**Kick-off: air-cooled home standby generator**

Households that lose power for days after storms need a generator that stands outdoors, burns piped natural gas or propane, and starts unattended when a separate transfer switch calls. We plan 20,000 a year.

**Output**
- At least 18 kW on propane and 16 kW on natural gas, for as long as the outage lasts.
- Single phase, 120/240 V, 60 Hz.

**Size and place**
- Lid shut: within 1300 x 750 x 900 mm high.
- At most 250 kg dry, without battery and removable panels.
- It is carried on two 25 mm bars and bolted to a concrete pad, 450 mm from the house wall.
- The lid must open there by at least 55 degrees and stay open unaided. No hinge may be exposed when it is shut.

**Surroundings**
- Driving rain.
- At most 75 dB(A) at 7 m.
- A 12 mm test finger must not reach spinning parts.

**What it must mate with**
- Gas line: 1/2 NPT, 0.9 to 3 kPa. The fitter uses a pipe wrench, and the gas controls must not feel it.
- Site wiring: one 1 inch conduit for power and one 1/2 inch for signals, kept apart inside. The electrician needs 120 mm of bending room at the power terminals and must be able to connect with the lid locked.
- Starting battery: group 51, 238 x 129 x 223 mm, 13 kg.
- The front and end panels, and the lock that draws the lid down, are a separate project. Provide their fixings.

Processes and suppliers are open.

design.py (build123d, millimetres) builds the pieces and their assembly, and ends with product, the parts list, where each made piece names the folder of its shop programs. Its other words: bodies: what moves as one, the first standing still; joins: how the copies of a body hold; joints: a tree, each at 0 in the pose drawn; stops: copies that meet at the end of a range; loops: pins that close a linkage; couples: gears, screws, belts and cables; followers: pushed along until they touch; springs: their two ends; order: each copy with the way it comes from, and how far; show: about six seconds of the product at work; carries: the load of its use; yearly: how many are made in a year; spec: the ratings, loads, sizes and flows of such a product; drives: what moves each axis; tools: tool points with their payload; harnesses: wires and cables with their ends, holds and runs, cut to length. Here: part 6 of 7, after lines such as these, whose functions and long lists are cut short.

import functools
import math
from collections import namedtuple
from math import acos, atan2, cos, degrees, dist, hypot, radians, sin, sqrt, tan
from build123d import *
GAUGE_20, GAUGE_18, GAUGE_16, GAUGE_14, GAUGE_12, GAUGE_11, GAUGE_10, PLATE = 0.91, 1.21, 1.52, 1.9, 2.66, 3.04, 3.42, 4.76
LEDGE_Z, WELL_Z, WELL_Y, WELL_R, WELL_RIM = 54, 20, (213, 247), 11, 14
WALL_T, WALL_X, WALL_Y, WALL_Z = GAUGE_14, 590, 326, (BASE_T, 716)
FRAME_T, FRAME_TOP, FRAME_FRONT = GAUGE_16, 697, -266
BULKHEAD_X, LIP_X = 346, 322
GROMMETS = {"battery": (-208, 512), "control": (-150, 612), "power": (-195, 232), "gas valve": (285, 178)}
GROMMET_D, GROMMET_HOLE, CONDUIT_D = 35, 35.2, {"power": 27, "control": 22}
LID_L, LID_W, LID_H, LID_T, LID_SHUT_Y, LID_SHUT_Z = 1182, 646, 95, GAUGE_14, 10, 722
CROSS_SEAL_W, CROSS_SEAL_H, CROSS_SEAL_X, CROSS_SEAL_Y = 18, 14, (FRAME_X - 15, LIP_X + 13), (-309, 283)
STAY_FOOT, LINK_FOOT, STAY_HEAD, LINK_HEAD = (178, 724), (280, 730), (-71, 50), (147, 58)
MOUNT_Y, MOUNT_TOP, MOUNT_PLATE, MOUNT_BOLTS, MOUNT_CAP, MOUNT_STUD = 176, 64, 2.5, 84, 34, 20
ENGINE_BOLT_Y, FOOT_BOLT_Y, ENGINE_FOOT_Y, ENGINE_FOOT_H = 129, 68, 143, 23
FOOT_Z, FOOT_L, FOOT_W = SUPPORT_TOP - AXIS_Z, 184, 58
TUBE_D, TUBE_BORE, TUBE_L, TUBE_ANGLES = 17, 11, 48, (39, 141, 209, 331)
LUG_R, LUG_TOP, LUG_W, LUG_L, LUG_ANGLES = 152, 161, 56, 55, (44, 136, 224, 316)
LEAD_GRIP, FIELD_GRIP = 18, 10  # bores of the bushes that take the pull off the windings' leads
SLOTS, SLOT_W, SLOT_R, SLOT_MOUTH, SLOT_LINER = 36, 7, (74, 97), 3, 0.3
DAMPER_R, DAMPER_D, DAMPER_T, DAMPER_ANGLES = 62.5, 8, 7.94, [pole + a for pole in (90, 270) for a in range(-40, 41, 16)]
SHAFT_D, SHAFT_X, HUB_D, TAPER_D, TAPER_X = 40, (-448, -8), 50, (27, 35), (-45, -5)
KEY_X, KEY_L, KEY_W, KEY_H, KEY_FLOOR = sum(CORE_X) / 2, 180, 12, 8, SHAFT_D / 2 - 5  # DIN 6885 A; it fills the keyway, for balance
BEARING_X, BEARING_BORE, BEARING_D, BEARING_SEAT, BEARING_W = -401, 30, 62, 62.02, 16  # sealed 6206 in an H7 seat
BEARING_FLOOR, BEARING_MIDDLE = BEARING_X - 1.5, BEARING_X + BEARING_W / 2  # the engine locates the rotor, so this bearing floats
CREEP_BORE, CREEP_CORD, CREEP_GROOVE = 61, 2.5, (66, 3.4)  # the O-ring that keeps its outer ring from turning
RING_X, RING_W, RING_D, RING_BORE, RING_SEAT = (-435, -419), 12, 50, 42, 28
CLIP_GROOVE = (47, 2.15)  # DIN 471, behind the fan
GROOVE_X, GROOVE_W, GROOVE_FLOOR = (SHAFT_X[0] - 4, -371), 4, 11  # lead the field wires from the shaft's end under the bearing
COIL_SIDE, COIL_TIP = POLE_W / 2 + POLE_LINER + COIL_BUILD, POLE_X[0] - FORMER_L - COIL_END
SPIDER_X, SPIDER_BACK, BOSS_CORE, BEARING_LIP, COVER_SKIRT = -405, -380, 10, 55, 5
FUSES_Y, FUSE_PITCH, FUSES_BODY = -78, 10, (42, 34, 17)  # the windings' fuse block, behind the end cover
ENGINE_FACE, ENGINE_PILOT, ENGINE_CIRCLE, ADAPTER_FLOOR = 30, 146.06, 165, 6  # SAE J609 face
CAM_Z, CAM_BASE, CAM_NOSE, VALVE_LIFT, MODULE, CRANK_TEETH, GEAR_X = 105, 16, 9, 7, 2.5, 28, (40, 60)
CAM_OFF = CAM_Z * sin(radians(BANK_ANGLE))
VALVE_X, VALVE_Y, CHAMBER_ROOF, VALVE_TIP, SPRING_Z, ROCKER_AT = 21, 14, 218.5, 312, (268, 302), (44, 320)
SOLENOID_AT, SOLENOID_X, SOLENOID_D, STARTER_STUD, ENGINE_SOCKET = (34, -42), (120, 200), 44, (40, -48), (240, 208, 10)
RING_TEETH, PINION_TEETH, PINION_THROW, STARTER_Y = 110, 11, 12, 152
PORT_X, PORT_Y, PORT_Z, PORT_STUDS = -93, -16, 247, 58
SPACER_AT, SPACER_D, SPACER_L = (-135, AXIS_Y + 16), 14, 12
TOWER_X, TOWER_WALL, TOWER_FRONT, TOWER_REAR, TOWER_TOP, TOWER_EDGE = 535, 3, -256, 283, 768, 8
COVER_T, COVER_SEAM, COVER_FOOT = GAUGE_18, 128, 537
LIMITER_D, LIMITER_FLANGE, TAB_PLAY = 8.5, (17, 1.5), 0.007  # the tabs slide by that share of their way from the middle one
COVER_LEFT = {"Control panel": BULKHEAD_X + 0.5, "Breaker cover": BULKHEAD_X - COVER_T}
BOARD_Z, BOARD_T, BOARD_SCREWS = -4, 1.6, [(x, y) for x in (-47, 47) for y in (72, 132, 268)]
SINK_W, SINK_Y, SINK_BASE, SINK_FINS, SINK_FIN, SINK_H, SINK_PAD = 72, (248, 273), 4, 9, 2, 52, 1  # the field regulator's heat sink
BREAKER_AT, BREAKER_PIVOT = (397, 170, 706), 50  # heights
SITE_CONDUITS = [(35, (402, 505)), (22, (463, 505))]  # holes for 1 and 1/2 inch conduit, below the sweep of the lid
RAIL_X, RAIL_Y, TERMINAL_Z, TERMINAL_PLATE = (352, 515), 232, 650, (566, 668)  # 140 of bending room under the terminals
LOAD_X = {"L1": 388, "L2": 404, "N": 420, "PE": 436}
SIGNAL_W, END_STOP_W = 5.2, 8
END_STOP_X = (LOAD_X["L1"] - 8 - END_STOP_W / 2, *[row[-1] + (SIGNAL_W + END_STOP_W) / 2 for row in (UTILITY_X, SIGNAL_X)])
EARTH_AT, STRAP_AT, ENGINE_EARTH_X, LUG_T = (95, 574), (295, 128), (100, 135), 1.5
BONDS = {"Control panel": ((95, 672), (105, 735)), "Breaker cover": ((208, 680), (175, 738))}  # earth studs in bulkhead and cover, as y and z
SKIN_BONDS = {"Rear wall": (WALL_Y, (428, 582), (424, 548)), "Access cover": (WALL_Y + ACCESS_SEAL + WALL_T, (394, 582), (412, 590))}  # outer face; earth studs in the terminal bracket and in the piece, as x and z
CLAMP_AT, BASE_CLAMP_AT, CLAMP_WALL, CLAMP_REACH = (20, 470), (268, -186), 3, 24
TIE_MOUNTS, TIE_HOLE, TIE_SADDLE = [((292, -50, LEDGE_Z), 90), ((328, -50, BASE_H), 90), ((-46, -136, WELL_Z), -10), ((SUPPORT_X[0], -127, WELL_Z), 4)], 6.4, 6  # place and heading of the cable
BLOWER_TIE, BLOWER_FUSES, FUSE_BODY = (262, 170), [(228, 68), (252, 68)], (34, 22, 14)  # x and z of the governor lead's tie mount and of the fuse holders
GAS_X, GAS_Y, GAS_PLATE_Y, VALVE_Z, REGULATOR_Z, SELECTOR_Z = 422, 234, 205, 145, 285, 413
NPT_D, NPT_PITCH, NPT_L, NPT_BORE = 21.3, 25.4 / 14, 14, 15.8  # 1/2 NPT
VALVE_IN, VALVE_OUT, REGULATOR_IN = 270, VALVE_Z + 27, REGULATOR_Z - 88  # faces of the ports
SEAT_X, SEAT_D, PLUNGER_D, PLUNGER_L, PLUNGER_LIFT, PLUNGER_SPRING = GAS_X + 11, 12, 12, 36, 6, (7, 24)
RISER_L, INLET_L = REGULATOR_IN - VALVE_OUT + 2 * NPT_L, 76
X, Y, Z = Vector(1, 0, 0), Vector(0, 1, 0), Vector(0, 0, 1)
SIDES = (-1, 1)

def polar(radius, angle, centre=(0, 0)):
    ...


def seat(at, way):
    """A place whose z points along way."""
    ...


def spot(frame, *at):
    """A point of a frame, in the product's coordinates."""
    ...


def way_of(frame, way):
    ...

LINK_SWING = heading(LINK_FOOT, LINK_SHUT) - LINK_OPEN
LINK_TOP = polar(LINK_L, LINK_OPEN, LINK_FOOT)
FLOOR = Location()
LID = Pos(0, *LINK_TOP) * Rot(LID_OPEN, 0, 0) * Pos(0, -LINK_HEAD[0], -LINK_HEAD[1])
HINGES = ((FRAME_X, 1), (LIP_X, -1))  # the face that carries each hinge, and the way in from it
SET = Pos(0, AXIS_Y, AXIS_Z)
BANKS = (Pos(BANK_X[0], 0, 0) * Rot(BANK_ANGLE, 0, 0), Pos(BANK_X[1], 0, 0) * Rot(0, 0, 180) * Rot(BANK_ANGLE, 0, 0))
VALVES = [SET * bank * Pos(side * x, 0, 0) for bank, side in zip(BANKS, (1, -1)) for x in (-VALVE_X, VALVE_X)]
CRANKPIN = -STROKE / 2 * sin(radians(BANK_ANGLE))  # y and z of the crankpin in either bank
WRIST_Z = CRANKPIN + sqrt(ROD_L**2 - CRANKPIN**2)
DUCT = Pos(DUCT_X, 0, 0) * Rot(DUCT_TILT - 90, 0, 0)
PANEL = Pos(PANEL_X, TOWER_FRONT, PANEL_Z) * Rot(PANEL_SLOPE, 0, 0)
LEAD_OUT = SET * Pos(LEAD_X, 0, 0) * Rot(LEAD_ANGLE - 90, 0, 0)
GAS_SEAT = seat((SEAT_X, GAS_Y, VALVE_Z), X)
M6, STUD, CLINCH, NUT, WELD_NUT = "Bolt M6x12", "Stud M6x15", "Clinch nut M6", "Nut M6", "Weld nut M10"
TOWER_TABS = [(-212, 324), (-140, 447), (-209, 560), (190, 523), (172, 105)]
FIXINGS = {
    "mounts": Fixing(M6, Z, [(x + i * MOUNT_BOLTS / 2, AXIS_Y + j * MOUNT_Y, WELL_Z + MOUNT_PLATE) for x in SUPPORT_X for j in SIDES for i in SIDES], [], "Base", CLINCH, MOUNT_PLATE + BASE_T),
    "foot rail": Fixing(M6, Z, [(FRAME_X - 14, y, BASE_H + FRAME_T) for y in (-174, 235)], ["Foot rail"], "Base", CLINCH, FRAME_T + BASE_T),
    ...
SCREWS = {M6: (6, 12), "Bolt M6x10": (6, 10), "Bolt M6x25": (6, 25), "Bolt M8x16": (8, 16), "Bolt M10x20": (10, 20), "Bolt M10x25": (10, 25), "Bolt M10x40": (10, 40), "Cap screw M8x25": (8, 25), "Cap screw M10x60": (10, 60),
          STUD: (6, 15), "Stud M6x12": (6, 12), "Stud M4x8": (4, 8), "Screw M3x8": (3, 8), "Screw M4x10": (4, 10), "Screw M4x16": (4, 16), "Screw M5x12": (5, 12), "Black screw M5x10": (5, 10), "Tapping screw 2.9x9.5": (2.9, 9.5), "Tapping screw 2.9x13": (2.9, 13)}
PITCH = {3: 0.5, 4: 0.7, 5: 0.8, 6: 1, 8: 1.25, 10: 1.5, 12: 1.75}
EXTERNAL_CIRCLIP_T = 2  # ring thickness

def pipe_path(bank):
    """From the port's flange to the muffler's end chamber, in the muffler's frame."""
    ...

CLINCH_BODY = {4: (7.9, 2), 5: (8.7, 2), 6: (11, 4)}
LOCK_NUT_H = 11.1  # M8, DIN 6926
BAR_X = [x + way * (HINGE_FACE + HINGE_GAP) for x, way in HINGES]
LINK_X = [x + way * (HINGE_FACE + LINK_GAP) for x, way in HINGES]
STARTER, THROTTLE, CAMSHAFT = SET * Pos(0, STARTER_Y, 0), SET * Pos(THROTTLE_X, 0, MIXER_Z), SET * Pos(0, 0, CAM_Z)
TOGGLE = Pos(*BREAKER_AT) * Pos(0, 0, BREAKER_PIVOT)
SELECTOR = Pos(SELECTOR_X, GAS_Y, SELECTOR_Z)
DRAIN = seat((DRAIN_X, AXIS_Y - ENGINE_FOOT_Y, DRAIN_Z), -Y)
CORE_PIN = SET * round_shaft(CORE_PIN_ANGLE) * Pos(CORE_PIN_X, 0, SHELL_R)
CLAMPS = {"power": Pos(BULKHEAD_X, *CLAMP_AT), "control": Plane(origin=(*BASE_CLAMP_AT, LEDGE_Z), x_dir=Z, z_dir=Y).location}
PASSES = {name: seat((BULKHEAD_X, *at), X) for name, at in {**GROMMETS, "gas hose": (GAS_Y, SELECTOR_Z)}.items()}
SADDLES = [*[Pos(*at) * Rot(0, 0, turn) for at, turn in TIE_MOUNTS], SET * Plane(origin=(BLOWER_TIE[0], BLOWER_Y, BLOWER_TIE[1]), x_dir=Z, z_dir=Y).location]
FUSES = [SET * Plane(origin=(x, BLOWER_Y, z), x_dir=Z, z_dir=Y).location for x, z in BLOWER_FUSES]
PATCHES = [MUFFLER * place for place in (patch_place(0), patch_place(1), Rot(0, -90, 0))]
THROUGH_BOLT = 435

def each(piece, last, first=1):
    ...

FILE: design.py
def fasteners(key, role):
    """The copies that are the screws, or the nuts, of a fixing."""
    name, first = getattr(FIXINGS[key], role), 1
    for other, fixing in FIXINGS.items():
        if other == key:
            return each(name, first + len(fixing.points) - 1, first)
        first += len(fixing.points) * (getattr(fixing, role) == name)


def thread(d, start, end, male=False, pitch=None):
    return {"male": male, "d": d, "pitch": pitch or PITCH[d], "from": list(start), "to": list(end)}


def tapped(key, frame, start):
    """The threads that a fixing asks of a piece at frame, from a depth under the screws' heads."""
    f = FIXINGS[key]
    d, length = SCREWS[f.screw]
    return [thread(d, *[spot(frame.inverse() * f.frame * seat(at, f.way), 0, 0, -z) for z in (start, length + 3)]) for at in f.points]


def made(material, finish, *names, **more):
    return {name: {"folder": name.lower().replace(" ", "_"), "material": material, "finish": finish, **more} for name in names}


def bought(what, material, finish, grams, **more):
    return {"bought": what, "material": material, "finish": finish, "grams": grams, **more}


def bolt(name, grams):
    d, length = SCREWS[name]
    return {name: bought(f"hex flange bolt M{d} x {length}, class 8.8, zinc plated, DIN 6921", "steel, class 8.8", ZINC, grams, threads=[thread(d, (0, 0, -1), (0, 0, -length), True)])}


def nut(d, grams):
    return {f"Nut M{d}": bought(f"serrated flange nut M{d}, class 8, zinc plated, DIN 6923", "steel, class 8", ZINC, grams, threads=[thread(d, (0, 0, 0), (0, 0, d))])}


def npt(start, end, male=False):
    return thread(NPT_D, start, end, male, NPT_PITCH)


def npt_port(mouth, inward):
    return npt(mouth, Vector(mouth) + NPT_L * inward)


BEIGE, BLACK, ZINC, FOIL, ALLOY, YELLOW = "#b3aa99 paint", "black paint", "zinc steel", "polished aluminium", "aluminium", "#e3cf14 paint"
ENGINE = "air-cooled V-twin gas engine 999 cc, 23 kW at 3600 rpm, with 12 V starter motor, 15 A flywheel charger, gas mixer, stepper governor and air cleaner"
MOUNT = "flanged rubber mount 54 x 44, stud M8, 80 kg"
BREAKER = "circuit breaker 2-pole 100 A 240 V 10 kA"
GAS_VALVE = "gas solenoid valve 1/2 NPT, 12 V 12 W, closed at rest"
REGULATOR = "gas regulator 1/2 NPT 8 m3/h with fuel selector"

# The engine's parts: material, finish and grams, 56 kg in all
ENGINE_PARTS = {
    "crankcase": ("aluminium A380", ALLOY, 14000), "crankshaft": ("ductile iron", "steel", 7500), "flywheel": ("cast iron", "blackened steel", 9500), "rod": ("aluminium A380", ALLOY, 220),
    "piston": ("aluminium A380", ALLOY, 520), "front head": ("aluminium A380", ALLOY, 3400), "rear head": ("aluminium A380", ALLOY, 3400), "rocker cover": ("steel DC01", ZINC, 300),
    "oil cap": ("rubber NBR", "black rubber", 25), "camshaft": ("cast iron", "steel", 2000), "pushrod": ("steel C45", "steel", 120), "rocker": ("steel C45", "steel", 70),
    "valve": ("alloy steel 42CrMo4", "steel", 60), "valve spring": ("spring steel", "steel", 30), "front baffle": ("steel DC01", ALLOY, 650), "rear baffle": ("steel DC01", ALLOY, 560),
    "blower housing": ("PP-GF30", "black plastic", 1100), "manifold": ("aluminium A380", ALLOY, 1700), "mixer": ("zinc", "#77736c paint", 800), "throttle": ("brass C360", ZINC, 40),
    "stepper": ("steel DC01", ZINC, 110), "cleaner base": ("PP-GF30", "black plastic", 550), "air filter": ("card", "white plastic", 250), "cleaner cover": ("PP", "black plastic", 480),
    "cleaner knob": ("PA6", "black plastic", 12), "lifting bracket": ("mild steel S235", ZINC, 130), "oil filter": ("steel DC01", YELLOW, 300), "oil cooler": ("aluminium 3003-H14", BLACK, 350),
    "dipstick tube": ("steel DC01", ZINC, 90), "dipstick": ("PA6", "#e3cf14 plastic", 40), "front plug lead": ("silicone", "black rubber", 90), "rear plug lead": ("silicone", "black rubber", 90),
    "starter": ("steel DC01", BLACK, 3800), "starter shaft": ("steel C45", "steel", 90), "starter pinion": ("case-hardening steel 16MnCr5", "steel", 45), "oil pump": ("aluminium A380", ALLOY, 320),
    "shaft seal": ("rubber NBR", "black rubber", 12), "ignition module": ("steel DC01", BLACK, 200), "spark plug": ("steel C45", "white paint", 42), "rocker gasket": ("rubber NBR", "black rubber", 14),
    "port cap": ("PA6", "#d8412f plastic", 2), "hose band": ("spring steel", ZINC, 2), "piston ring": ("cast iron", "blackened steel", 10),
    "charging stator": ("copper", "copper", 700), "rectifier": ("aluminium A380", ALLOY, 50), "oil switch": ("steel DC01", ZINC, 35), "temperature sensor": ("brass C360", "brass", 18),
}

PIECES = {
    **made("aluminium 5052-H32", BEIGE, "Base", "Rear wall", "Access cover"),
    **made("aluminium 5052-H32", BEIGE, "Lid", set=True),
    **made("galvanised steel DX51D", ZINC, "Left frame", "Deflector", "Foot rail", "Bulkhead", "Left stiffener", "Right stiffener", "Front stiffener",
           "Heat shield", "Muffler angle", "Gas bracket", "Air box front", "Breaker bracket", "Connection box", "Conduit pocket", "Terminal bracket", "Bay partition", "Screen guard"),
    **made("steel DC01", ZINC, "Pin plate", "Inlet plate", "Left hinge foot", "Right hinge foot", "Left hinge leaf", "Right hinge leaf", "Left stay", "Right stay", "Cross support"),
    **made("structural steel S355", ZINC, "Hinge link"),
    **made("cold-heading steel C10C", ZINC, "Panel pin", "Hinge rivet", "Link rivet", "Stop pin", set=True),
    **made("foam", FOIL, "Wall liner", "Bulkhead liner", "Left lid liner", "Middle lid liner", "Right lid liner"),
    **made("foam", "black rubber", "Rim seal", "Cross seal", "Intake seal", "Air box foam", "Inlet screen", "Access gasket", "Controller gasket"),
    **made("rubber EPDM", "black rubber", "Front seal", "Air bellows"),
    **made("PA6", "#6c6e73 plastic", "Bumper"),
    **made("aluminium A380", ALLOY, "Adapter", "End bracket"),
    **made("mild steel S235", BLACK, "Stator shell", "Bolt tube", "Shell lug", "Alternator foot", "Shield stand", "Shield arm", "Muffler stand", "Core stop"),
    **made("electrical steel M400-50A", "steel", "Stator core", "Rotor core"),
    **made("aramid paper", "white plastic", "Pole liner"),
    **made("aramid paper", "white plastic", "Slot liner", flexible=True),
    **made("copper winding", "copper", "Stator winding", "Field coil"),
    **made("GPO-3 laminate", "#a8402f plastic", "Slot wedge", flexible=True),
    **made("G10 laminate", "#a9b27c plastic", "Coil wedge"),
    **made("steel C45", "steel", "Rotor shaft"),
    **made("sintered steel", "steel", "Fan hub"),
    **made("aluminium 1350", ALLOY, "Damper bar", "Damper plate"),
    **made("PA6-GF30", "black plastic", "Coil former", "Alternator fan", "End cover", "Air collar"),
    **made("bakelite", "#4a2c1c plastic", "Slip ring hub"),
    **made("copper ETP", "copper", "Slip ring"),
    **made("PBT-GF30 V0", "black plastic", "Brush holder", "Brush cap"),
    **made("stainless steel 304", "stainless steel", "Muffler shell", "Muffler patch", "Muffler cap", "Muffler baffle", "Muffler tube", "Outlet tube", "Outlet plug", "Muffler plate", "Front exhaust pipe", "Rear exhaust pipe", "Exhaust flange"),
    **made("PP V0", "#7b7c85 plastic", "Tower"),
    **made("steel DC01", BLACK, "Fan shroud", "Control panel", "Breaker cover"),
    **made("PC-ABS V0", "#2c2c2d plastic", "Controller front", "Controller back"),
    **made("FR4", "green", "Controller board"),
    **made("silicone", "#3f9fe0 plastic", "Keypad"),
    **made("silicone", "light grey plastic", "Port cover"),
    **made("PC", "clear", "Display window", "Lamp window"),
    **{f"Engine {part}": bought(ENGINE, *data) for part, data in ENGINE_PARTS.items()},
    "Mount plate": bought(MOUNT, "steel DC01", ZINC, 80),
    "Rubber mount": bought(MOUNT, "rubber NR", "black rubber", 90),
    "Mount stud": bought(MOUNT, "steel, class 8.8", ZINC, 25, threads=[thread(8, (0, 0, MOUNT_TOP - WELL_Z), (0, 0, MOUNT_TOP - WELL_Z + MOUNT_STUD), True)]),
    "Grommet": bought("rubber grommet for a 35 mm hole, 35 x 28, 2 mm panel", "rubber", "black rubber", 5.3, flexible=True),
    **{f"{name.title()} grommet": bought(f"rubber grommet for a 35 mm hole, 35 x {d}, 2 mm panel", "rubber", "black rubber", 6.5, flexible=True) for name, d in CONDUIT_D.items()},
    **{f"{name} blank": bought(f"blind grommet for a {d} mm hole, 2 mm panel", "rubber EPDM", "black rubber", d / 6, flexible=True) for name, (d, _) in zip(("Load", "Signal"), SITE_CONDUITS)},
    "Lead grommet": bought(f"strain-relief grommet for a 35 mm hole, 35 x {LEAD_GRIP}, 5 mm panel", "rubber EPDM", "black rubber", 9, flexible=True),
    "Field grommet": bought(f"strain-relief grommet for a 20 mm hole, 20 x {FIELD_GRIP}, 4 mm panel", "rubber EPDM", "black rubber", 2.6, flexible=True),
    "Rotor key": bought(f"parallel key DIN6885 A {KEY_W} x {KEY_H} x {KEY_L}, steel C45", "steel C45", "bright steel", 133),
    "Washer M12": {"bought": "ISO7089 M12"},
    "Through bolt": bought(f"rotor through bolt M12 x {THROUGH_BOLT}, class 10.9", "steel, class 10.9", ZINC, 410, threads=[thread(12, (0, 0, 40 - THROUGH_BOLT), (0, 0, -THROUGH_BOLT), True)]),
    "Bearing inner ring": {"bought": "BEARING 6206"},
    "Bearing outer ring": {"bought": "BEARING 6206"},
    "Bearing O-ring": {"bought": f"ORING {CREEP_BORE}x{CREEP_CORD}"},
    "Fan circlip": bought(f"shaft circlip DIN 471 {HUB_D} x {EXTERNAL_CIRCLIP_T}, groove {CLIP_GROOVE[0]} x {CLIP_GROOVE[1]}", "spring steel", "blackened steel", 11),
    "Brush": bought("sprung slip-ring brush 10 x 6, 7 A", "carbon graphite", "black", 2.1),
    "Fuse block": bought("4-pole fuse block with ceramic fuses 5 x 20, 250 V, 1500 A breaking: two of 1 A, two of 6.3 A", "PBT-GF30 V0", "black plastic", 45),
    "Bellows clamp": bought("worm-drive hose clamp 100-120", "stainless steel 304", "stainless steel", 28),
    "Collar clamp": bought("worm-drive hose clamp 100-120, blackened", "stainless steel 304", "blackened steel", 28),
    "Exhaust gasket": bought("exhaust gasket 32 x 58, graphite on steel", "graphite", "blackened steel", 6),
    "Drain valve": bought("oil drain valve M14 x 1.5 with 10 mm barb", "brass CW617N", "brass", 110, threads=[thread(14, (0, 0, 0), (0, 0, -12), True, 1.5)]),
    "Drain hose": bought("oil hose 10 x 17", "rubber NBR", "black rubber", 120),
    "Drain clamp": bought("worm-drive hose clamp 12-20", "stainless steel 304", "stainless steel", 10),
    "Hose clip": bought("spring hose clip 17 mm", "spring steel", "blackened steel", 12),
    "Gas valve": bought(GAS_VALVE, "aluminium A380", "dark grey paint", 720,
                        threads=[npt_port((GAS_X, VALVE_IN, VALVE_Z), -Y), npt_port((GAS_X, GAS_Y, VALVE_OUT), -Z), *tapped("gas valve", FLOOR, GAUGE_14)]),
    "Gas plunger": bought(GAS_VALVE, "stainless steel 430", "stainless steel", 28),
    "Gas valve spring": bought(GAS_VALVE, "stainless spring steel 301", "stainless steel", 0.6),
    "Gas regulator": bought(REGULATOR, "aluminium A380", "dark grey paint", 1500,
                            threads=[npt_port((GAS_X, GAS_Y, REGULATOR_IN), Z), *tapped("regulator", FLOOR, GAUGE_14)]),
    "Fuel selector": bought(REGULATOR, "PA6-GF30", "#d9923a plastic", 15),
    "Gas riser": bought(f"pipe nipple 1/2 NPT x {RISER_L}", "mild steel S235", "blackened steel", 72, threads=[npt((0, 0, 0), (0, 0, 16), True), npt((0, 0, RISER_L - 16), (0, 0, RISER_L), True)]),
    "Gas inlet": bought(f"hexagon pipe extension 1/2 NPT x {INLET_L}, male and female", "mild steel S235", "blackened steel", 115,
                        threads=[npt((0, 0, 0), (0, 0, 16), True), npt((0, 0, INLET_L), (0, 0, INLET_L - 18))]),
    "Gas hose": bought("gas hose 16 x 24", "rubber NBR", "black rubber", 160),
    "Gas clamp": bought("worm-drive hose clamp 20-32", "stainless steel 304", "stainless steel", 12),
    "Display": bought("character LCD module 16 x 2, 58 x 24, 5 V", "glass", "#5f8583 plastic", 15),
    "Breaker case": bought(BREAKER, "BMC", "black plastic", 340, threads=tapped("breaker", Pos(*BREAKER_AT), FRAME_T)),
    "Breaker handle": bought(BREAKER, "BMC", "black plastic", 10),
    "Terminal rail": bought(f"DIN rail 35 x 7.5, {RAIL_X[1] - RAIL_X[0]} long", "galvanised steel DX51D", ZINC, 50),
    "Load terminal": bought("rail terminal 35 mm2 125 A, hexagon socket screws", "PA6-GF30 V0", "light grey plastic", 41.1),
    "Signal terminal": bought("push-in rail terminal 2.5 mm2 24 A", "PA6-GF30 V0", "light grey plastic", 8),
    "Screen terminal": bought("push-in earth terminal 2.5 mm2, its foot in contact with the rail", "PA6-GF30 V0", "#7fae3a plastic", 10),
    "End stop": bought("end clamp for a 35 mm rail", "PA6-GF30 V0", "dark grey plastic", 12),
    "Tie mount": bought("push-in cable tie mount for a 6.4 mm hole, 3 mm panel", "PA6", "black plastic", 1),
    "Fuse holder": bought("push-in holder with cap and mini blade fuse 7.5 A 32 V", "PA6", "black plastic", 12),
    "Charge fuse holder": bought("push-in holder with cap and mini blade fuse 20 A 32 V", "PA6", "black plastic", 12),
    "Tab limiter": bought(f"flanged compression limiter for M6, {LIMITER_D} x {TOWER_WALL}, flange {LIMITER_FLANGE[0]}", "steel DC01", ZINC, 2.8),
    "Heat sink": bought(f"extruded heat sink {SINK_W} x {SINK_H} x {SINK_Y[1] - SINK_Y[0]}, 5.5 K/W, two holes M3", "aluminium 6063-T6", ALLOY, 78,
                        threads=[thread(3, (x, y, BOARD_Z - SINK_PAD), (x, y, BOARD_Z - SINK_PAD - SINK_BASE)) for x, y, _ in FIXINGS["heat sink"].points]),
    "Thermal pad": bought("die-cut insulating thermal pad, 1 mm, 3 W/m K, 6 kV", "silicone", "light grey plastic", 4),
    "Cable clamp": bought("cushioned loop clamp for 27 mm conduit, M6", "steel DC01", ZINC, 18),
    "Control clamp": bought("cushioned loop clamp for 22 mm conduit, M6", "steel DC01", ZINC, 16),
    "Positive clamp": bought("battery post clamp, positive, crimp barrel 35 mm2", "brass CW617N", "brass", 90),
    "Negative clamp": bought("battery post clamp, negative, crimp barrel 35 mm2", "brass CW617N", "brass", 90),
    "Red boot": bought("battery terminal boot, red", "rubber EPDM", "#f0563c rubber", 35),
    "Black boot": bought("battery terminal boot, black", "rubber EPDM", "black rubber", 35),
    **bolt(M6, 7.3), **bolt("Bolt M6x10", 6.9), **bolt("Bolt M8x16", 16), **bolt("Bolt M10x20", 29), **bolt("Bolt M10x25", 32), **bolt("Bolt M10x40", 41),
    **nut(6, 3.6), **nut(8, 7.9), **nut(10, 13),
    "Lock nut M8": bought("flange nut M8 with nylon insert, class 8, zinc plated, DIN 6926", "steel, class 8", ZINC, 8.5, threads=[thread(8, (0, 0, 0), (0, 0, LOCK_NUT_H))]),
    "Cap screw M8x25": {"bought": "ISO4762 M8x25", "finish": ZINC},
    "Cap screw M10x60": {"bought": "ISO4762 M10x60", "finish": "blackened steel"},
    "Washer M8": {"bought": "ISO7089 M8"},
    "Washer M6": {"bought": "ISO7089 M6"},
    "Bolt M6x25": bought("serrated hex flange bolt M6 x 25, class 8.8, zinc plated, DIN 6921", "steel, class 8.8", ZINC, 9.7, threads=[thread(6, (0, 0, -1), (0, 0, -25), True)]),
    "Shield spacer": bought(f"steel spacer for M6, {SPACER_D} x {SPACER_L}, zinc plated", "mild steel S235", ZINC, 11.5),
    "Disc spring": bought("disc spring DIN 2093 A, 18 x 9.2 x 1, 1250 N, zinc flake coated", "spring steel 51CrV4", ZINC, 1.48),
    WELD_NUT: bought("hexagon weld nut M10, DIN 929", "mild steel S235", BLACK, 9.8, threads=[thread(10, (0, 0, -1), (0, 0, 7))]),
    "Core pin": bought("grooved pin 5 x 10, round head, steel, ISO 8746", "mild steel", ZINC, 2.4),
    **{f"Screw {size}": {"bought": f"ISO7045 {size}"} for size in ("M3x8", "M4x10", "M4x16", "M5x12")},
    **{f"Stud {size}": {"bought": f"STUD {size}"} for size in ("M4x8", "M6x15")},
    "Stud M6x12": {"bought": "STUD M6x12", "finish": "blackened steel"},
    "Nut M4": {"bought": "ISO4032 M4"},
    "Black screw M5x10": {"bought": "ISO7045 M5x10", "finish": "blackened steel"},
    **{f"Tapping screw {size}": {"bought": f"TAPPING {size}"} for size in ("2.9x9.5", "2.9x13")},
    **{f"Clinch nut M{d}": {"bought": f"CLINCH M{d}"} for d in CLINCH_BODY},
    "Insert M6": {"bought": "INSERT M6x8"},
}
PIECES["Engine crankcase"]["threads"] = [*tapped("adapter", SET, ADAPTER_FLOOR), *tapped("engine earth", SET, LUG_T), thread(14, *[spot(SET.inverse() * DRAIN, 0, 0, z) for z in (0, -16)], pitch=1.5)]
PIECES["Engine starter"]["threads"] = [thread(8, (SOLENOID_X[0], *STARTER_STUD), (SOLENOID_X[0] - 14, *STARTER_STUD), True)]
PIECES["Engine crankshaft"]["threads"] = [thread(12, (TAPER_X[0], 0, 0), (TAPER_X[0] + 34, 0, 0))]
for name, side in (("Engine front head", 1), ("Engine rear head", -1)):
    PIECES[name]["threads"] = [thread(8, *[spot(seat((side * PORT_X, PORT_Y, PORT_Z), -side * X), 0, s * PORT_STUDS / 2, z) for z in (2, 19)], True) for s in SIDES]


# ---------------------------------------------------------------- joins and order

def joined(how, host, *others):
    return [[other, host, how] for other in others]


def put(names, way=None, travel=60):
    step = {"put": names if isinstance(names, list) else [names]}
    return step if way is None else {**step, "from": list(way), "travel": travel}


def singly(names, way, travel):
    return [put(name, way, travel) for name in names]


def sideways(names, first, angles):
    """Fasteners that come in toward the shaft, each at its angle, and then go home against the move first."""
    return [{**put(name), "path": [list(first), [0, *polar(90, a)]]} for name, a in zip(names, angles)]


def laid(names, how):
    return {**put(names), "in_place": how}


def group(name, *steps):
    return {"group": name, "steps": list(steps)}


def captive(f):
    """Which of a fixing's screw and nut is fixed in its holder beforehand."""
    return "screw" if "Stud" in f.screw else "nut" if f.holder and f.nut else None


def with_nuts(piece):
    """A piece, and the steps that set its nuts, studs and inserts."""
    held = [(key, f) for key, f in FIXINGS.items() if f.holder == piece and captive(f)]
    return [put(f"{piece}-1"), *[put(fasteners(key, captive(f)), way_of(f.frame, f.way if "Insert" in f.nut or "Stud" in f.screw else -f.way), 16) for key, f in held]]


def screwed(*keys):
    steps = []
    for key in keys:
        f = FIXINGS[key]
        if captive(f) != "screw":
            steps.append(put(fasteners(key, "screw"), way_of(f.frame, f.way), SCREWS[f.screw][1] + 1))
        if f.nut and captive(f) != "nut":
            steps.append(put(fasteners(key, "nut"), way_of(f.frame, -f.way), SCREWS[f.screw][1] - f.grip + 1))
    return steps


def hinge_steps(i, side):
    way = HINGES[i][1] * X
    foot, head = [[f"{piece}-{2 * i + j}" for piece in ("Disc spring", "Hinge rivet", "Link rivet")] for j in (1, 2)]
    return group(f"{side} hinge", put(f"{side} hinge foot-1"), put([f"Stop pin-{i + 1}", foot[0]], way, 15), put([f"{side} stay-1", f"Hinge link-{i + 1}"], way, 20), put(foot[1:], way, 15),
                 put(head[0], -way, 15), put(f"{side} hinge leaf-1", -way, 30), put(head[1:], way, 15))


UNDER_LID, OFF_PANEL, ALONG_DUCT = way_of(LID, -Z), Vector(way_of(PANEL, Z)), way_of(DUCT, Z)
PIPE_OUT = [(pipe_path(bank)[1] - pipe_path(bank)[2]).normalized() for bank in (0, 1)]
ENGINE_COUNTS = {**dict.fromkeys(("rod", "piston", "rocker cover", "rocker gasket", "cleaner knob", "shaft seal", "ignition module", "spark plug", "hose band"), 2),
                 **dict.fromkeys(("pushrod", "rocker", "valve", "valve spring"), 4), "piston ring": 6}
ENGINE_COPIES = [copy for part in ENGINE_PARTS for copy in each(f"Engine {part}", ENGINE_COUNTS.get(part, 1))]
LID_TRIM = ["Left lid liner-1", "Middle lid liner-1", "Right lid liner-1", "Left stiffener-1", "Right stiffener-1", "Front stiffener-1", "Rim seal-1"]
BULKHEAD_GROMMETS = [*each("Grommet", 3), "Power grommet-1", "Control grommet-1"]
RAIL_ROW = ["End stop-1", *each("Load terminal", len(LOAD_X)), *each("Signal terminal", 2), "End stop-2", "Screen terminal-1", *each("Signal terminal", 6, 3), "End stop-3"]

JOINS = [
    # Nuts and studs are clinched into their sheets; the tower's knurled inserts are pressed in hot
    *[join for key, f in FIXINGS.items() if captive(f) for join in joined("weld" if f.nut == WELD_NUT else "press", f"{f.holder}-1", *fasteners(key, captive(f)))],
    *joined("glue", "Lid-1", *LID_TRIM), ["Front seal-1", "Rim seal-1", "glue"], ["Cross seal-1", "Left stiffener-1", "glue"], ["Cross seal-2", "Right stiffener-1", "glue"],
    ["Wall liner-1", "Rear wall-1", "glue"], *joined("glue", "Bulkhead-1", "Bulkhead liner-1", "Intake seal-1"), ["Air box foam-1", "Air box front-1", "glue"], ["Inlet screen-1", "Tower-1", "press"],
    ["Access gasket-1", "Access cover-1", "glue"], ["Controller gasket-1", "Control panel-1", "glue"],
    ["Deflector-1", "Left frame-1", "weld"], *joined("weld", "Connection box-1", "Terminal bracket-1", "Conduit pocket-1"), *joined("weld", "Front stiffener-1", "Left stiffener-1", "Right stiffener-1"),  # spot welds
    *[[f"Panel pin-{i}", f"Pin plate-{i}", "stake"] for i in (1, 2)],
    *joined("stake", "Left hinge foot-1", "Hinge rivet-1", "Link rivet-1", "Stop pin-1"), *joined("stake", "Left hinge leaf-1", "Hinge rivet-2", "Link rivet-2"),
    *joined("stake", "Right hinge foot-1", "Hinge rivet-3", "Link rivet-3", "Stop pin-2"), *joined("stake", "Right hinge leaf-1", "Hinge rivet-4", "Link rivet-4"),
    *joined("weld", "Stator shell-1", *each("Bolt tube", 4), *each("Shell lug", 4), *each("Core stop", 3), "Alternator foot-1", "Shield stand-1", *each("Shield arm", 4), "Muffler stand-1"),  # MIG
    ["Fan shroud-1", "Stator shell-1", "weld"],  # spot welds
    *joined("press", "Stator shell-1", "Stator core-1", "Core pin-1"),
    *[join for host in ("Rear wall-1", "Inlet plate-1") for join in joined("press", host, *each("Core pin", 3, 2))],  # driven through both
    *[join for host in ("Stator core-1", "Stator winding-1") for join in joined("glue", host, *each("Slot liner", SLOTS), *each("Slot wedge", SLOTS))],  # impregnating resin
    ["Engine crankshaft-1", "Rotor shaft-1", "press"],  # a taper that the through bolt draws tight
    *joined("press", "Rotor shaft-1", "Rotor core-1", "Fan hub-1", "Bearing inner ring-1", "Slip ring hub-1"), ["Alternator fan-1", "Fan hub-1", "overmould"],
    *joined("glue", "Slip ring hub-1", *each("Slip ring", 2)),  # epoxy
    *[join for plate in each("Damper plate", 2) for join in joined("weld", plate, *each("Damper bar", len(DAMPER_ANGLES)))],  # TIG
    *joined("glue", "Rotor core-1", *each("Pole liner", 2)), *[[f"Coil former-{i}", f"Damper plate-{i}", "glue"] for i in (1, 2)],  # impregnating resin
    *[join for coil in each("Field coil", 2) for join in joined("glue", coil, *each("Pole liner", 2), *each("Coil former", 2), *each("Coil wedge", 2))],
    *joined("weld", "Muffler shell-1", *each("Muffler baffle", 2), *each("Muffler cap", 2), *each("Muffler patch", 3), "Outlet tube-1", "Muffler plate-1", "Front exhaust pipe-1", "Rear exhaust pipe-1"),  # TIG
    *[[tube, patch, "weld"] for tube, patch in zip(("Front exhaust pipe-1", "Rear exhaust pipe-1", "Outlet tube-1"), each("Muffler patch", 3))],
    *joined("weld", "Muffler tube-1", *each("Muffler baffle", 2)), ["Outlet plug-1", "Outlet tube-1", "weld"], ["Exhaust flange-1", "Front exhaust pipe-1", "weld"], ["Exhaust flange-2", "Rear exhaust pipe-1", "weld"],
    *joined("clamp", "Air bellows-1", "Bellows clamp-1", "Collar clamp-1"), *joined("clamp", "Gas hose-1", *each("Gas clamp", 2)),
    # Bellows and hoses are pushed on by hand and held by those clamps
    *joined("press", "Air bellows-1", "End bracket-1", "Air collar-1"), *joined("press", "Gas hose-1", "Gas regulator-1", "Engine mixer-1"), ["Drain valve-1", "Drain hose-1", "press"],
    ["Positive clamp-1", "Red boot-1", "snap"], ["Negative clamp-1", "Black boot-1", "snap"],
    *joined("press", "Bearing O-ring-1", "Bearing outer ring-1", "End bracket-1"),  # it is squeezed in its groove, and the bearing can slide in it
    ["Fan circlip-1", "Rotor shaft-1", "snap"],  # opened with pliers
    *joined("clamp", "Drain hose-1", "Drain clamp-1", "Hose clip-1"), ["Hose clip-1", "Engine front baffle-1", "clamp"],
    *joined("snap", "Bulkhead-1", *BULKHEAD_GROMMETS), *joined("snap", "Stator shell-1", "Lead grommet-1", "Field grommet-1"), *joined("clamp", "Terminal rail-1", *each("End stop", len(END_STOP_X))),
    *joined("snap", "Base-1", *each("Tie mount", 4)), *joined("snap", "Engine blower housing-1", "Tie mount-5", "Fuse holder-1", "Charge fuse holder-1"), *joined("snap", "Rear wall-1", *each("Load blank", 3), "Signal blank-1"),
    ["Display-1", "Controller board-1", "solder"], *joined("glue", "Controller front-1", "Display window-1", "Lamp window-1"), ["Port cover-1", "Controller front-1", "press"],
]

ORDER = [
    *with_nuts("Base"), *singly(each("Tie mount", 4), Z, 12),
    *[put([f"Mount plate-{i}", f"Rubber mount-{i}", f"Mount stud-{i}"], Z) for i in range(1, 5)], *screwed("mounts"),
    group("foot rail", *with_nuts("Foot rail")), put("@foot rail", Z), *screwed("foot rail"),
    group("power unit",
          put(ENGINE_COPIES), put("Drain valve-1", -Y, 20), *singly(["Tie mount-5", "Fuse holder-1", "Charge fuse holder-1"], Y, 12), put("Adapter-1", -X, 90), *screwed("adapter"),
          group("rotor",
                put("Rotor shaft-1"), put("Coil former-2", -X, 370), put("Rotor key-1", Z, 10),
                group("poles", put("Rotor core-1"), put(each("Damper bar", len(DAMPER_ANGLES)), X, 210), put("Damper plate-1", -X, 15), put("Damper plate-2", X, 15)), put("@poles", -X, 340),
                put(each("Pole liner", 2), -X, 220), put("Coil former-1", -X, 140), laid(each("Field coil", 2), "wound"), put(each("Coil wedge", 2), X, 240),
                group("fan", put("Fan hub-1"), put("Alternator fan-1", X, 40)), put("@fan", X, 80), put("Fan circlip-1", X, 45),
                put(["Bearing inner ring-1", "Bearing outer ring-1"], -X, 70),
                # Each ring has its lead soldered on before it is fitted; the leads run ahead in the shaft's open grooves
                group("slip rings", put("Slip ring hub-1"), put("Slip ring-1", -X, 20), put("Slip ring-2", X, 25)), put("@slip rings", -X, 50)),
          put("@rotor", -X, 50), put("Washer M12-1", -X, 10), put("Through bolt-1", -X, THROUGH_BOLT + 5),
          group("stator",
                put("Stator shell-1"), put(each("Bolt tube", 4), X), put(each("Shell lug", 4), -X), put(each("Core stop", 3), X, 100), put("Fan shroud-1", X), group("foot", *with_nuts("Alternator foot")), put("@foot", -Z),
                put(["Shield stand-1", *each("Shield arm", 4)], Z), group("muffler stand", *with_nuts("Muffler stand")), put("@muffler stand", Z),
                # The stator's coils are wound on forms and then drawn into the slots
                group("wound core", put("Stator core-1"), put(each("Slot liner", SLOTS), X, 200), laid("Stator winding-1", "wound"), put(each("Slot wedge", SLOTS), X, 240)), put("@wound core", -X, 300),
                put("Core pin-1", way_of(CORE_PIN, Z), 15), put("Lead grommet-1", way_of(LEAD_OUT, Z), 15), put("Field grommet-1", -Y, 15)),
          put("@stator", -X, 440), *sideways(fasteners("shell", "screw"), -62 * X, TUBE_ANGLES),
          group("end bracket", put("End bracket-1"), put("Bearing O-ring-1", X, 25), put("Fuse block-1", -X, 120), *screwed("winding fuses")), put("@end bracket", -X, 100),
          *sideways(each("Washer M8", 4), 10 * X, LUG_ANGLES), *sideways(fasteners("end bracket", "screw"), 27 * X, LUG_ANGLES),
          group("brush gear", put("Brush holder-1"), put(each("Brush", 2), Z, 30), put("Brush cap-1", Z, 10), *screwed("brush cap")), put("@brush gear", -X, 120), *screwed("brush holder"),
          put("End cover-1", -X, 20), *screwed("end cover"),
          put(each("Cross support", 2), -Z), put(fasteners("alternator foot", "screw"), -Z, 40),
          put(fasteners("engine foot", "screw"), -Z, 50), *sideways(fasteners("engine foot", "nut"), 15 * Z, (180, 0))),
    put("@power unit", Z, 150), *sideways(each("Lock nut M8", 4), 18 * Z, (180, 0, 180, 0)),
    put("Muffler angle-1", Z), *screwed("angle"), put(["Washer M6-1", "Shield spacer-1"], Z), group("shield", *with_nuts("Heat shield")), put("@shield", Z, 70), *screwed("shield end"),
    *sideways(fasteners("shield arms", "nut"), -18 * Z, (180, 180, 0, 0)), {"put": fasteners("shield tip", "nut"), "path": [[0, 0, -12], [-90, 0, 0]]},
    put(each("Exhaust gasket", 2), -X, 25),
    group("muffler",
          put("Muffler shell-1"), group("cartridge", put("Muffler tube-1"), put("Muffler baffle-1", -Y, 40), put("Muffler baffle-2", Y, 40)), put("@cartridge", Y, 330),
          put("Muffler cap-1", -Y, 20), put("Muffler cap-2", Y, 20), *[put(patch, way_of(place, Z), 20) for patch, place in zip(each("Muffler patch", 3), PATCHES)],
          put("Outlet tube-1", -X, 70), put("Outlet plug-1", -X, 10), put("Muffler plate-1", X), put("Front exhaust pipe-1", PIPE_OUT[0]), put("Rear exhaust pipe-1", PIPE_OUT[1]), put(each("Exhaust flange", 2), X, 15)),
    {"put": ["@muffler"], "path": [[-20, 0, 0], [0, 0, 20], [-110, 0, 0], [0, 0, 330]]}, *singly(each("Nut M8", 6, 3), -X, 15), *screwed("muffler"),
    group("bellows", put("Air bellows-1"), put("Bellows clamp-1", [-v for v in ALONG_DUCT], 20), put("Collar clamp-1", ALONG_DUCT, 20)), put("@bellows", ALONG_DUCT, 30),
    put("Drain clamp-1", -Y, 20), put("Hose clip-1", X, 15), laid("Drain hose-1", "threaded"),
    group("left frame", *with_nuts("Left frame"), group("deflector", *with_nuts("Deflector")), {"put": ["@deflector"], "path": [[0, 0, 24], [-140, 0, 0]]},
          group("left pin", put("Pin plate-1"), put("Panel pin-1", X, 10)), put("@left pin", X, 10), *screwed("left pin", "post head")),
    put("@left frame", Z, 200), *screwed("post", "post foot"),
    group("bulkhead", *with_nuts("Bulkhead"), *singly(BULKHEAD_GROMMETS, X, 10), {"put": ["Bulkhead liner-1"], "path": [[-6, 0, 0], [0, 0, -640]]}, put("Intake seal-1", -X, 30),
          group("right pin", put("Pin plate-2"), put("Panel pin-2", X, 10)), put("@right pin", X, 10), *screwed("right pin")),
    put("@bulkhead", X, 300), *screwed("bulkhead", "strap"),
    group("connection box", *with_nuts("Connection box"), group("terminal bracket", *with_nuts("Terminal bracket")), put("@terminal bracket", -Y), group("pocket", *with_nuts("Conduit pocket")), put("@pocket", -Z),
          group("terminals", put("Terminal rail-1"), *[put(copy, X, 160) for copy in RAIL_ROW]), put("@terminals", Y, 110), *screwed("rail"),  # their sprung feet also snap on from the front
          put("Bay partition-1", Y, 110), *screwed("partition", "partition foot")),
    put("@connection box", X), *screwed("connection box", "conduit pocket", "terminal bracket"),
    group("gas train", put(["Gas regulator-1", "Fuel selector-1"]), put("Gas riser-1", -Z, 20), put(["Gas valve-1", "Gas plunger-1", "Gas valve spring-1"], -Z, 20), put("Gas inlet-1", Y, 20), put("Gas clamp-1", -X, 25), group("gas bracket", *with_nuts("Gas bracket")), put("@gas bracket", -Y, 140),
          *screwed("gas valve", "regulator")),  # made up and tried for leaks on the bench
    put("@gas train", X), *screwed("gas bracket"), put("Gas clamp-2", Y, 25), laid("Gas hose-1", "threaded"),
    group("breaker", *with_nuts("Breaker bracket"), put(["Breaker case-1", "Breaker handle-1"], Z), *screwed("breaker")), put("@breaker", X, 100), *screwed("breaker bracket"),
    put("Control clamp-1", Z), *screwed("base clamp"), put("Cable clamp-1", X), *screwed("cable clamp", "earth", "bonds"),
    group("tower", *with_nuts("Tower"), put("Inlet screen-1", -X, 20), put("Screen guard-1", -X, 20), *screwed("screen guard")), put("@tower", X, 220), put(each("Tab limiter", len(TOWER_TABS)), X, 15), *screwed("tower", "bracket end"),
    put(["Positive clamp-1", "Negative clamp-1"], X, 120), put(["Red boot-1", "Black boot-1"], -Y, 30), put("Nut M8-7", -X, 15), *screwed("engine earth"),
    group("air box", *with_nuts("Air box front"), put("Air box foam-1", Y, 70)), put("@air box", -Y, 100), *screwed("air box", "air box foot"),
    # The nuts of the earth studs stand with their sheets; they are tightened once the leads are on
    group("panel", *with_nuts("Control panel"), *screwed("Control panel earth"), put("Controller gasket-1", OFF_PANEL, 10),
          group("controller", put("Controller front-1"), put(["Display window-1", "Lamp window-1"], -OFF_PANEL, 20), put("Keypad-1", -OFF_PANEL, 20),
                group("board", put("Controller board-1"), put("Display-1", OFF_PANEL, 10), *singly(["Thermal pad-1", "Heat sink-1"], -OFF_PANEL, 30), *screwed("heat sink")), put("@board", -OFF_PANEL, 20),
                put("Controller back-1", -OFF_PANEL, 60), *screwed("board"), put("Port cover-1", OFF_PANEL, 10)),
          put("@controller", OFF_PANEL, 65), *screwed("controller", "controller head")),
    {"put": ["@panel"], "path": [[14, 0, 0], [0, 0, 25], [0, 20, 0], [0, 0, 100]]}, *screwed("panel"),
    group("cover", *with_nuts("Breaker cover"), *screwed("Breaker cover earth")), put("@cover", Z, 250), *screwed("rear cover", "cover tab"),
    group("rear wall", *with_nuts("Rear wall"), put(each("Bumper", 4), -Y, 10), *screwed("bumpers", "Rear wall earth"), *singly([*each("Load blank", 3), "Signal blank-1"], Y, 10),
          {"put": ["Air collar-1"], "path": [[0, -20, 0], [30, 0, 0], [0, -70, 0]]}, put(fasteners("collar", "screw"), Y, 11),
          {"put": fasteners("collar", "nut"), "path": [[0, -32, 0], [25, 0, 0], [0, -60, 0]]},
          {"put": ["Wall liner-1"], "path": [[0, -60, 0], [20, 0, 0], [0, -40, 0]]}),
    put("@rear wall", ALONG_DUCT, 100), *screwed("wall to frame", "wall to deflector", "wall to rail", "wall to bulkhead", "wall to gas bracket"),
    put("Inlet plate-1", Y, 15), *screwed("inlet plate"), *singly(each("Core pin", 3, 2), Y, 15),
    group("access cover", *with_nuts("Access cover"), put("Access gasket-1", -Y, 20), *screwed("Access cover earth")), *screwed("skin bonds"), put("@access cover", Y, 20), *screwed("access cover"),
    group("lid", put("Lid-1"), put(LID_TRIM[:3], UNDER_LID, 100),
          group("lid frame", put("Front stiffener-1"), group("left stiffener", *with_nuts("Left stiffener")), put("@left stiffener", -X, 30), group("right stiffener", *with_nuts("Right stiffener")), put("@right stiffener", X, 30)),
          {**put("@lid frame"), "turn": {"at": spot(LID, 0, CROSS_SEAL_Y[0], LID_T), "axis": list(X), "angle": -12}, "path": [way_of(LID, 20 * Y), way_of(LID, -100 * Z)]},  # its front is hooked over the rim
          put("Rim seal-1", UNDER_LID, 20), put("Front seal-1", UNDER_LID, 10), put(each("Cross seal", 2), UNDER_LID, 20),
          hinge_steps(0, "Left"), put("@Left hinge", UNDER_LID, 110), hinge_steps(1, "Right"), put("@Right hinge", UNDER_LID, 110), *screwed("left leaf", "right leaf")),
    put("@lid", Z, 250), *screwed("left hinge", "right hinge"),
]


# ---------------------------------------------------------------- motion

def joint(name, kind, on, moves, frame, axis, **more):
    return {"name": name, "type": kind, "on": on, "moves": moves, "at": spot(frame, 0, 0, 0), "axis": way_of(frame, axis), **more}


BODIES = {
    "frame": ["Base-1"],
    "rotor": ["Engine crankshaft-1", "Engine flywheel-1", "Rotor shaft-1", "Rotor key-1", "Rotor core-1", *each("Damper bar", len(DAMPER_ANGLES)), *each("Damper plate", 2), *each("Coil former", 2), *each("Pole liner", 2),
              *each("Field coil", 2), *each("Coil wedge", 2), "Fan hub-1", "Alternator fan-1", "Fan circlip-1", "Slip ring hub-1", *each("Slip ring", 2), "Washer M12-1", "Through bolt-1", "Bearing inner ring-1"],
    "lid": ["Lid-1", *LID_TRIM, "Front seal-1", *each("Cross seal", 2), "Left hinge leaf-1", "Right hinge leaf-1", *[f"{piece}-{i}" for piece in ("Hinge rivet", "Link rivet", "Disc spring") for i in (2, 4)],
            *[copy for key in ("left leaf", "right leaf") for role in ("screw", "nut") for copy in fasteners(key, role)]],
    "left link": ["Hinge link-1"], "right link": ["Hinge link-2"], "left stay": ["Left stay-1"], "right stay": ["Right stay-1"],
    "camshaft": ["Engine camshaft-1"], "throttle": ["Engine throttle-1"], "armature": ["Engine starter shaft-1"], "pinion": ["Engine starter pinion-1"],
    **{f"{part} {i}": [f"Engine {part}-{i}"] for part in ("rod", "pushrod", "rocker", "valve") for i in range(1, ENGINE_COUNTS[part] + 1)},
    **{f"piston {i}": [f"Engine piston-{i}", *each("Engine piston ring", 3 * i, 3 * i - 2)] for i in (1, 2)},
    "breaker handle": ["Breaker handle-1"], "selector": ["Fuel selector-1"], "plunger": ["Gas plunger-1"],
}

JOINTS = [
    joint("shaft", "hinge", "frame", "rotor", SET * Pos(BEARING_MIDDLE, 0, 0), -X),
    joint("lid", "hinge", "frame", "left link", Pos(LINK_X[0], *LINK_FOOT), X, range=[0, LINK_SWING], holds_by=["Disc spring-1", "Hinge link-1"]),
    joint("lid pivot", "hinge", "left link", "lid", Pos(LINK_X[0], *LINK_TOP), X),
    joint("right link", "hinge", "frame", "right link", Pos(LINK_X[1], *LINK_FOOT), X),
    *[joint(f"{side} stay", "hinge", "frame", f"{side} stay", Pos(x, *STAY_FOOT), X) for side, x in zip(("left", "right"), BAR_X)],
    *[joint(f"rod {i}", "hinge", "rotor", f"rod {i}", SET * bank * Pos(0, CRANKPIN, CRANKPIN), X) for i, bank in enumerate(BANKS, 1)],
    *[joint(f"piston {i}", "slide", "frame", f"piston {i}", SET * bank * Pos(0, 0, WRIST_Z), Z) for i, bank in enumerate(BANKS, 1)],
    joint("camshaft", "hinge", "frame", "camshaft", CAMSHAFT * Pos(190, 0, 0), X),
    *[joint(f"pushrod {i}", "slide", "frame", f"pushrod {i}", valve * Pos(0, CAM_OFF, 125), Z, range=[0, VALVE_LIFT]) for i, valve in enumerate(VALVES, 1)],
    *[joint(f"rocker {i}", "hinge", "frame", f"rocker {i}", valve * Pos(0, *ROCKER_AT), X, range=[0, 15]) for i, valve in enumerate(VALVES, 1)],
    *[joint(f"valve {i}", "slide", "frame", f"valve {i}", valve * Pos(0, VALVE_Y, 260), -Z, range=[0, VALVE_LIFT + 1]) for i, valve in enumerate(VALVES, 1)],
    joint("throttle", "hinge", "frame", "throttle", THROTTLE, Y, range=[0, 70]),
    joint("starter", "hinge", "frame", "armature", STARTER * Pos(200, 0, 0), X),
    joint("pinion", "slide", "armature", "pinion", STARTER * Pos(223, 0, 0), X, range=[0, PINION_THROW]),
    joint("gas valve", "slide", "frame", "plunger", GAS_SEAT * Pos(0, 0, 25), Z, range=[0, PLUNGER_LIFT]),
    joint("breaker", "hinge", "frame", "breaker handle", TOGGLE, X, range=[0, 36], holds_by=["Breaker case-1", "Breaker handle-1"]),
    joint("fuel selector", "hinge", "frame", "selector", SELECTOR, X, range=[0, 90], holds_by=["Gas regulator-1", "Fuel selector-1"]),
]


# ---------------------------------------------------------------- wiring

def end(on, by, at, out, row=None, **more):
    return {"on": on, "by": by, "at": list(at), "out": list(out), **({"row": list(row)} if row else {}), **more}


def breakout(at, along):
    return {"at": list(at), "along": list(Vector(along).normalized())}


def run(start, length, *way, cover=None):
    """From an end or hold, with its free length, by the fitter's points to the next."""
    via = [start, length, *[stop if isinstance(stop, str) else list(stop) for stop in way]]
    return {"via": via, "dressed": True, **({"cover": cover} if cover else {})}


def through(grommet, way, y=0, z=0):
    """The points before and behind a grommet of the bulkhead."""
    return [(BULKHEAD_X + way * x, GROMMETS[grommet][0] + y, GROMMETS[grommet][1] + z) for x in (-14, 14)]


def clamp(copy, conduit):
    return {"by": copy, **breakout(spot(CLAMPS[conduit], CONDUIT_D[conduit] / 2 + CLAMP_WALL, 0, 0), way_of(CLAMPS[conduit], Z))}


def gripped(conduit):
    """The grommet that holds a conduit in the bulkhead."""
    return {"by": f"{conduit.title()} grommet-1", **breakout(spot(PASSES[conduit], 0, 0, -1), X)}


def tie(i, across):
    return {"tie": f"Tie mount-{i + 1}", **breakout(spot(SADDLES[i], 0, 0, TIE_SADDLE + across / 2), way_of(SADDLES[i], X))}


def load_terminal(name, reach=30.1):
    """Its upper mouth; the lower one is the site's."""
    return end(f"Load terminal-{list(LOAD_X).index(name) + 1}", "screw", (LOAD_X[name], RAIL_Y + 32, TERMINAL_Z + reach), Z)


def breaker_lugs(side):
    return end("Breaker case-1", "screw", spot(Pos(*BREAKER_AT), 0, side * 38, 16), side * Y, X, pitch=18)


def engine_earth(i, out):
    return end("Engine crankcase-1", "ring M6", spot(SET, ENGINE_EARTH_X[i], ENGINE_FOOT_Y, FOOT_Z + ENGINE_FOOT_H / 2), out, Y)


def battery_end(on, boot):
    return end(on, "lead", spot(boot, 0, 0, 42), way_of(boot, Z))


def ring_lead(ring, net, length):
    """From a slip ring's bore, along a groove of the shaft under the bearing, to the field coil on that side."""
    s = SIDES[ring]
    x = RING_X[ring] + 3 * s
    way = [spot(SET, at, 0, s * r) for at, r in ((x + 8, GROOVE_FLOOR + 1.4), (BEARING_X, GROOVE_FLOOR + 1.4), (GROOVE_X[1] - 12, GROOVE_FLOOR + 1.4), (GROOVE_X[1] - 5, 21))]
    return {"name": f"Ring lead {ring + 1}", "after": "@slip rings",
            "ends": {"ring": end(f"Slip ring-{ring + 1}", "lead", spot(SET, x, 0, s * RING_BORE / 2), -s * Z), "coil": end(f"Field coil-{2 - ring}", "solder", spot(SET, COIL_TIP, 0, s * 31), -X)},
            "runs": [run("ring", length, *way, "coil")], "wires": [[net, "ring.1", "coil.1", "AWG18 PTFE white", 5]]}


def cover_bond(i, cover, ways, length, *points):
    """Earths a steel cover of the plastic tower, with slack to lift it."""
    fixed, lifted = BONDS[cover]
    return {"name": f"{cover} bond", "after": "@breaker",
            "ends": {"bulkhead": end(fasteners("bonds", "screw")[i], "ring M6", (BULKHEAD_X, *fixed), ways[0], X),
                     "cover": end(*fasteners(f"{cover} earth", "screw"), "ring M6", (COVER_LEFT[cover] + COVER_T, *lifted), ways[1], X)},
            "runs": [run("bulkhead", length, *points, "cover")], "wires": [["PE", "bulkhead.1", "cover.1", EARTH]]}


def skin_bond(i, skin, after, ways, length, *points):
    """Earths powder-coated aluminium over the terminals; its free end is bolted on through the access opening."""
    face, (x0, z0), (x, z) = SKIN_BONDS[skin]
    return {"name": f"{skin} bond", "after": after,
            "ends": {"bracket": end(fasteners("skin bonds", "screw")[i], "ring M6", (x0, RAIL_Y, z0), ways[0], Y),
                     "skin": end(*fasteners(f"{skin} earth", "screw"), "ring M6", (x, face - WALL_T, z), ways[1], -Y)},
            "runs": [run("bracket", length, *points, "skin")], "wires": [["PE", "bracket.1", "skin.1", EARTH]]}


def rail_ends(on, places):
    """The upper mouths of a row of push-in terminals."""
    return end(on, "ferrule", (sum(places) / len(places), RAIL_Y + 24.8, TERMINAL_Z + 23.85), Z, X, pitch=SIGNAL_W)


def screened(kind, d, to, cores):
    return {"kind": kind, "d": d, "from": "controller", "to": to, "cores": [[net, str(pin), far.partition(".")[2], colour, amps] for pin, (net, far, colour, amps) in cores.items()]}


def solenoid_tab(x):
    return end("Engine starter-1", "spade 6.3", spot(STARTER, x, SOLENOID_AT[0] + SOLENOID_D / 2, SOLENOID_AT[1]), Y, X)


def fuse_tab(side, i=0):
    return end(("Fuse holder-1", "Charge fuse holder-1")[i], "spade 6.3", spot(FUSES[i], -10, side * 6, FUSE_BODY[2]), Y, X)


def winding_fuses(side):
    return end("Fuse block-1", "spade 4.8", spot(SET, SPIDER_X - 10, FUSES_Y, side * FUSES_BODY[1] / 2), side * Z, Y, pitch=FUSE_PITCH)


HEAVY, EARTH = "AWG4 silicone", "10 mm2 green-yellow"
FIELD_PLUG = (222, -40, 42)  # the inline pair under the blower housing
FIELD_NETS = (("AUX1", "orange", 5), ("AUX2", "orange", 5), ("SENSE1", "grey", 0.1), ("SENSE2", "grey", 0.1), ("FIELD+", "red", 5), ("FIELD-", "black", 5))
# By the pins of the controller's sockets: one for the battery's circuits, and one for those at mains voltage, in which every other pin stays empty
CONTROL_WIRES = {
    1: ("+12V", "fuse.1", "red", 5), 10: ("0V", "engine.1", "black", 5), 3: ("CRANK", "solenoid.1", "violet", 1), 5: ("IGNITION", "engine.2", "white", 2), 7: ("GAS", "gas.1", "red", 1),
    **{10 + i: (f"STEP{i}", f"stepper.{i}", colour, 0.5) for i, colour in enumerate(("yellow", "brown", "orange", "blue"), 1)},
}
# The drain wires of both screened cables share pin 4, and so are earthed at one point, the screen terminal
SENSOR_CORES = {6: ("OIL", "engine.3", "blue", 0.1), 8: ("SPEED", "engine.5", "yellow", 0.1), 9: ("HEAT", "engine.6", "brown", 0.1)}
LINK_CORES = {4: ("SCREEN", "link.1", "grey", 0.1), 15: ("0V", "link.2", "black", 1), 16: ("LINK_POWER", "link.3", "red", 1), 17: ("LINK_A", "link.4", "yellow", 0.1), 18: ("LINK_B", "link.5", "blue", 0.1)}
MAINS_WIRES = {
    1: ("UTILITY_L", "utility.1", "black", 1), 3: ("UTILITY_N", "utility.2", "white", 1),
    **{pin: (net, f"field.{i}", colour, amps) for i, (pin, (net, colour, amps)) in enumerate(zip((10, 12, 5, 7, 16, 14), FIELD_NETS), 1)},
}
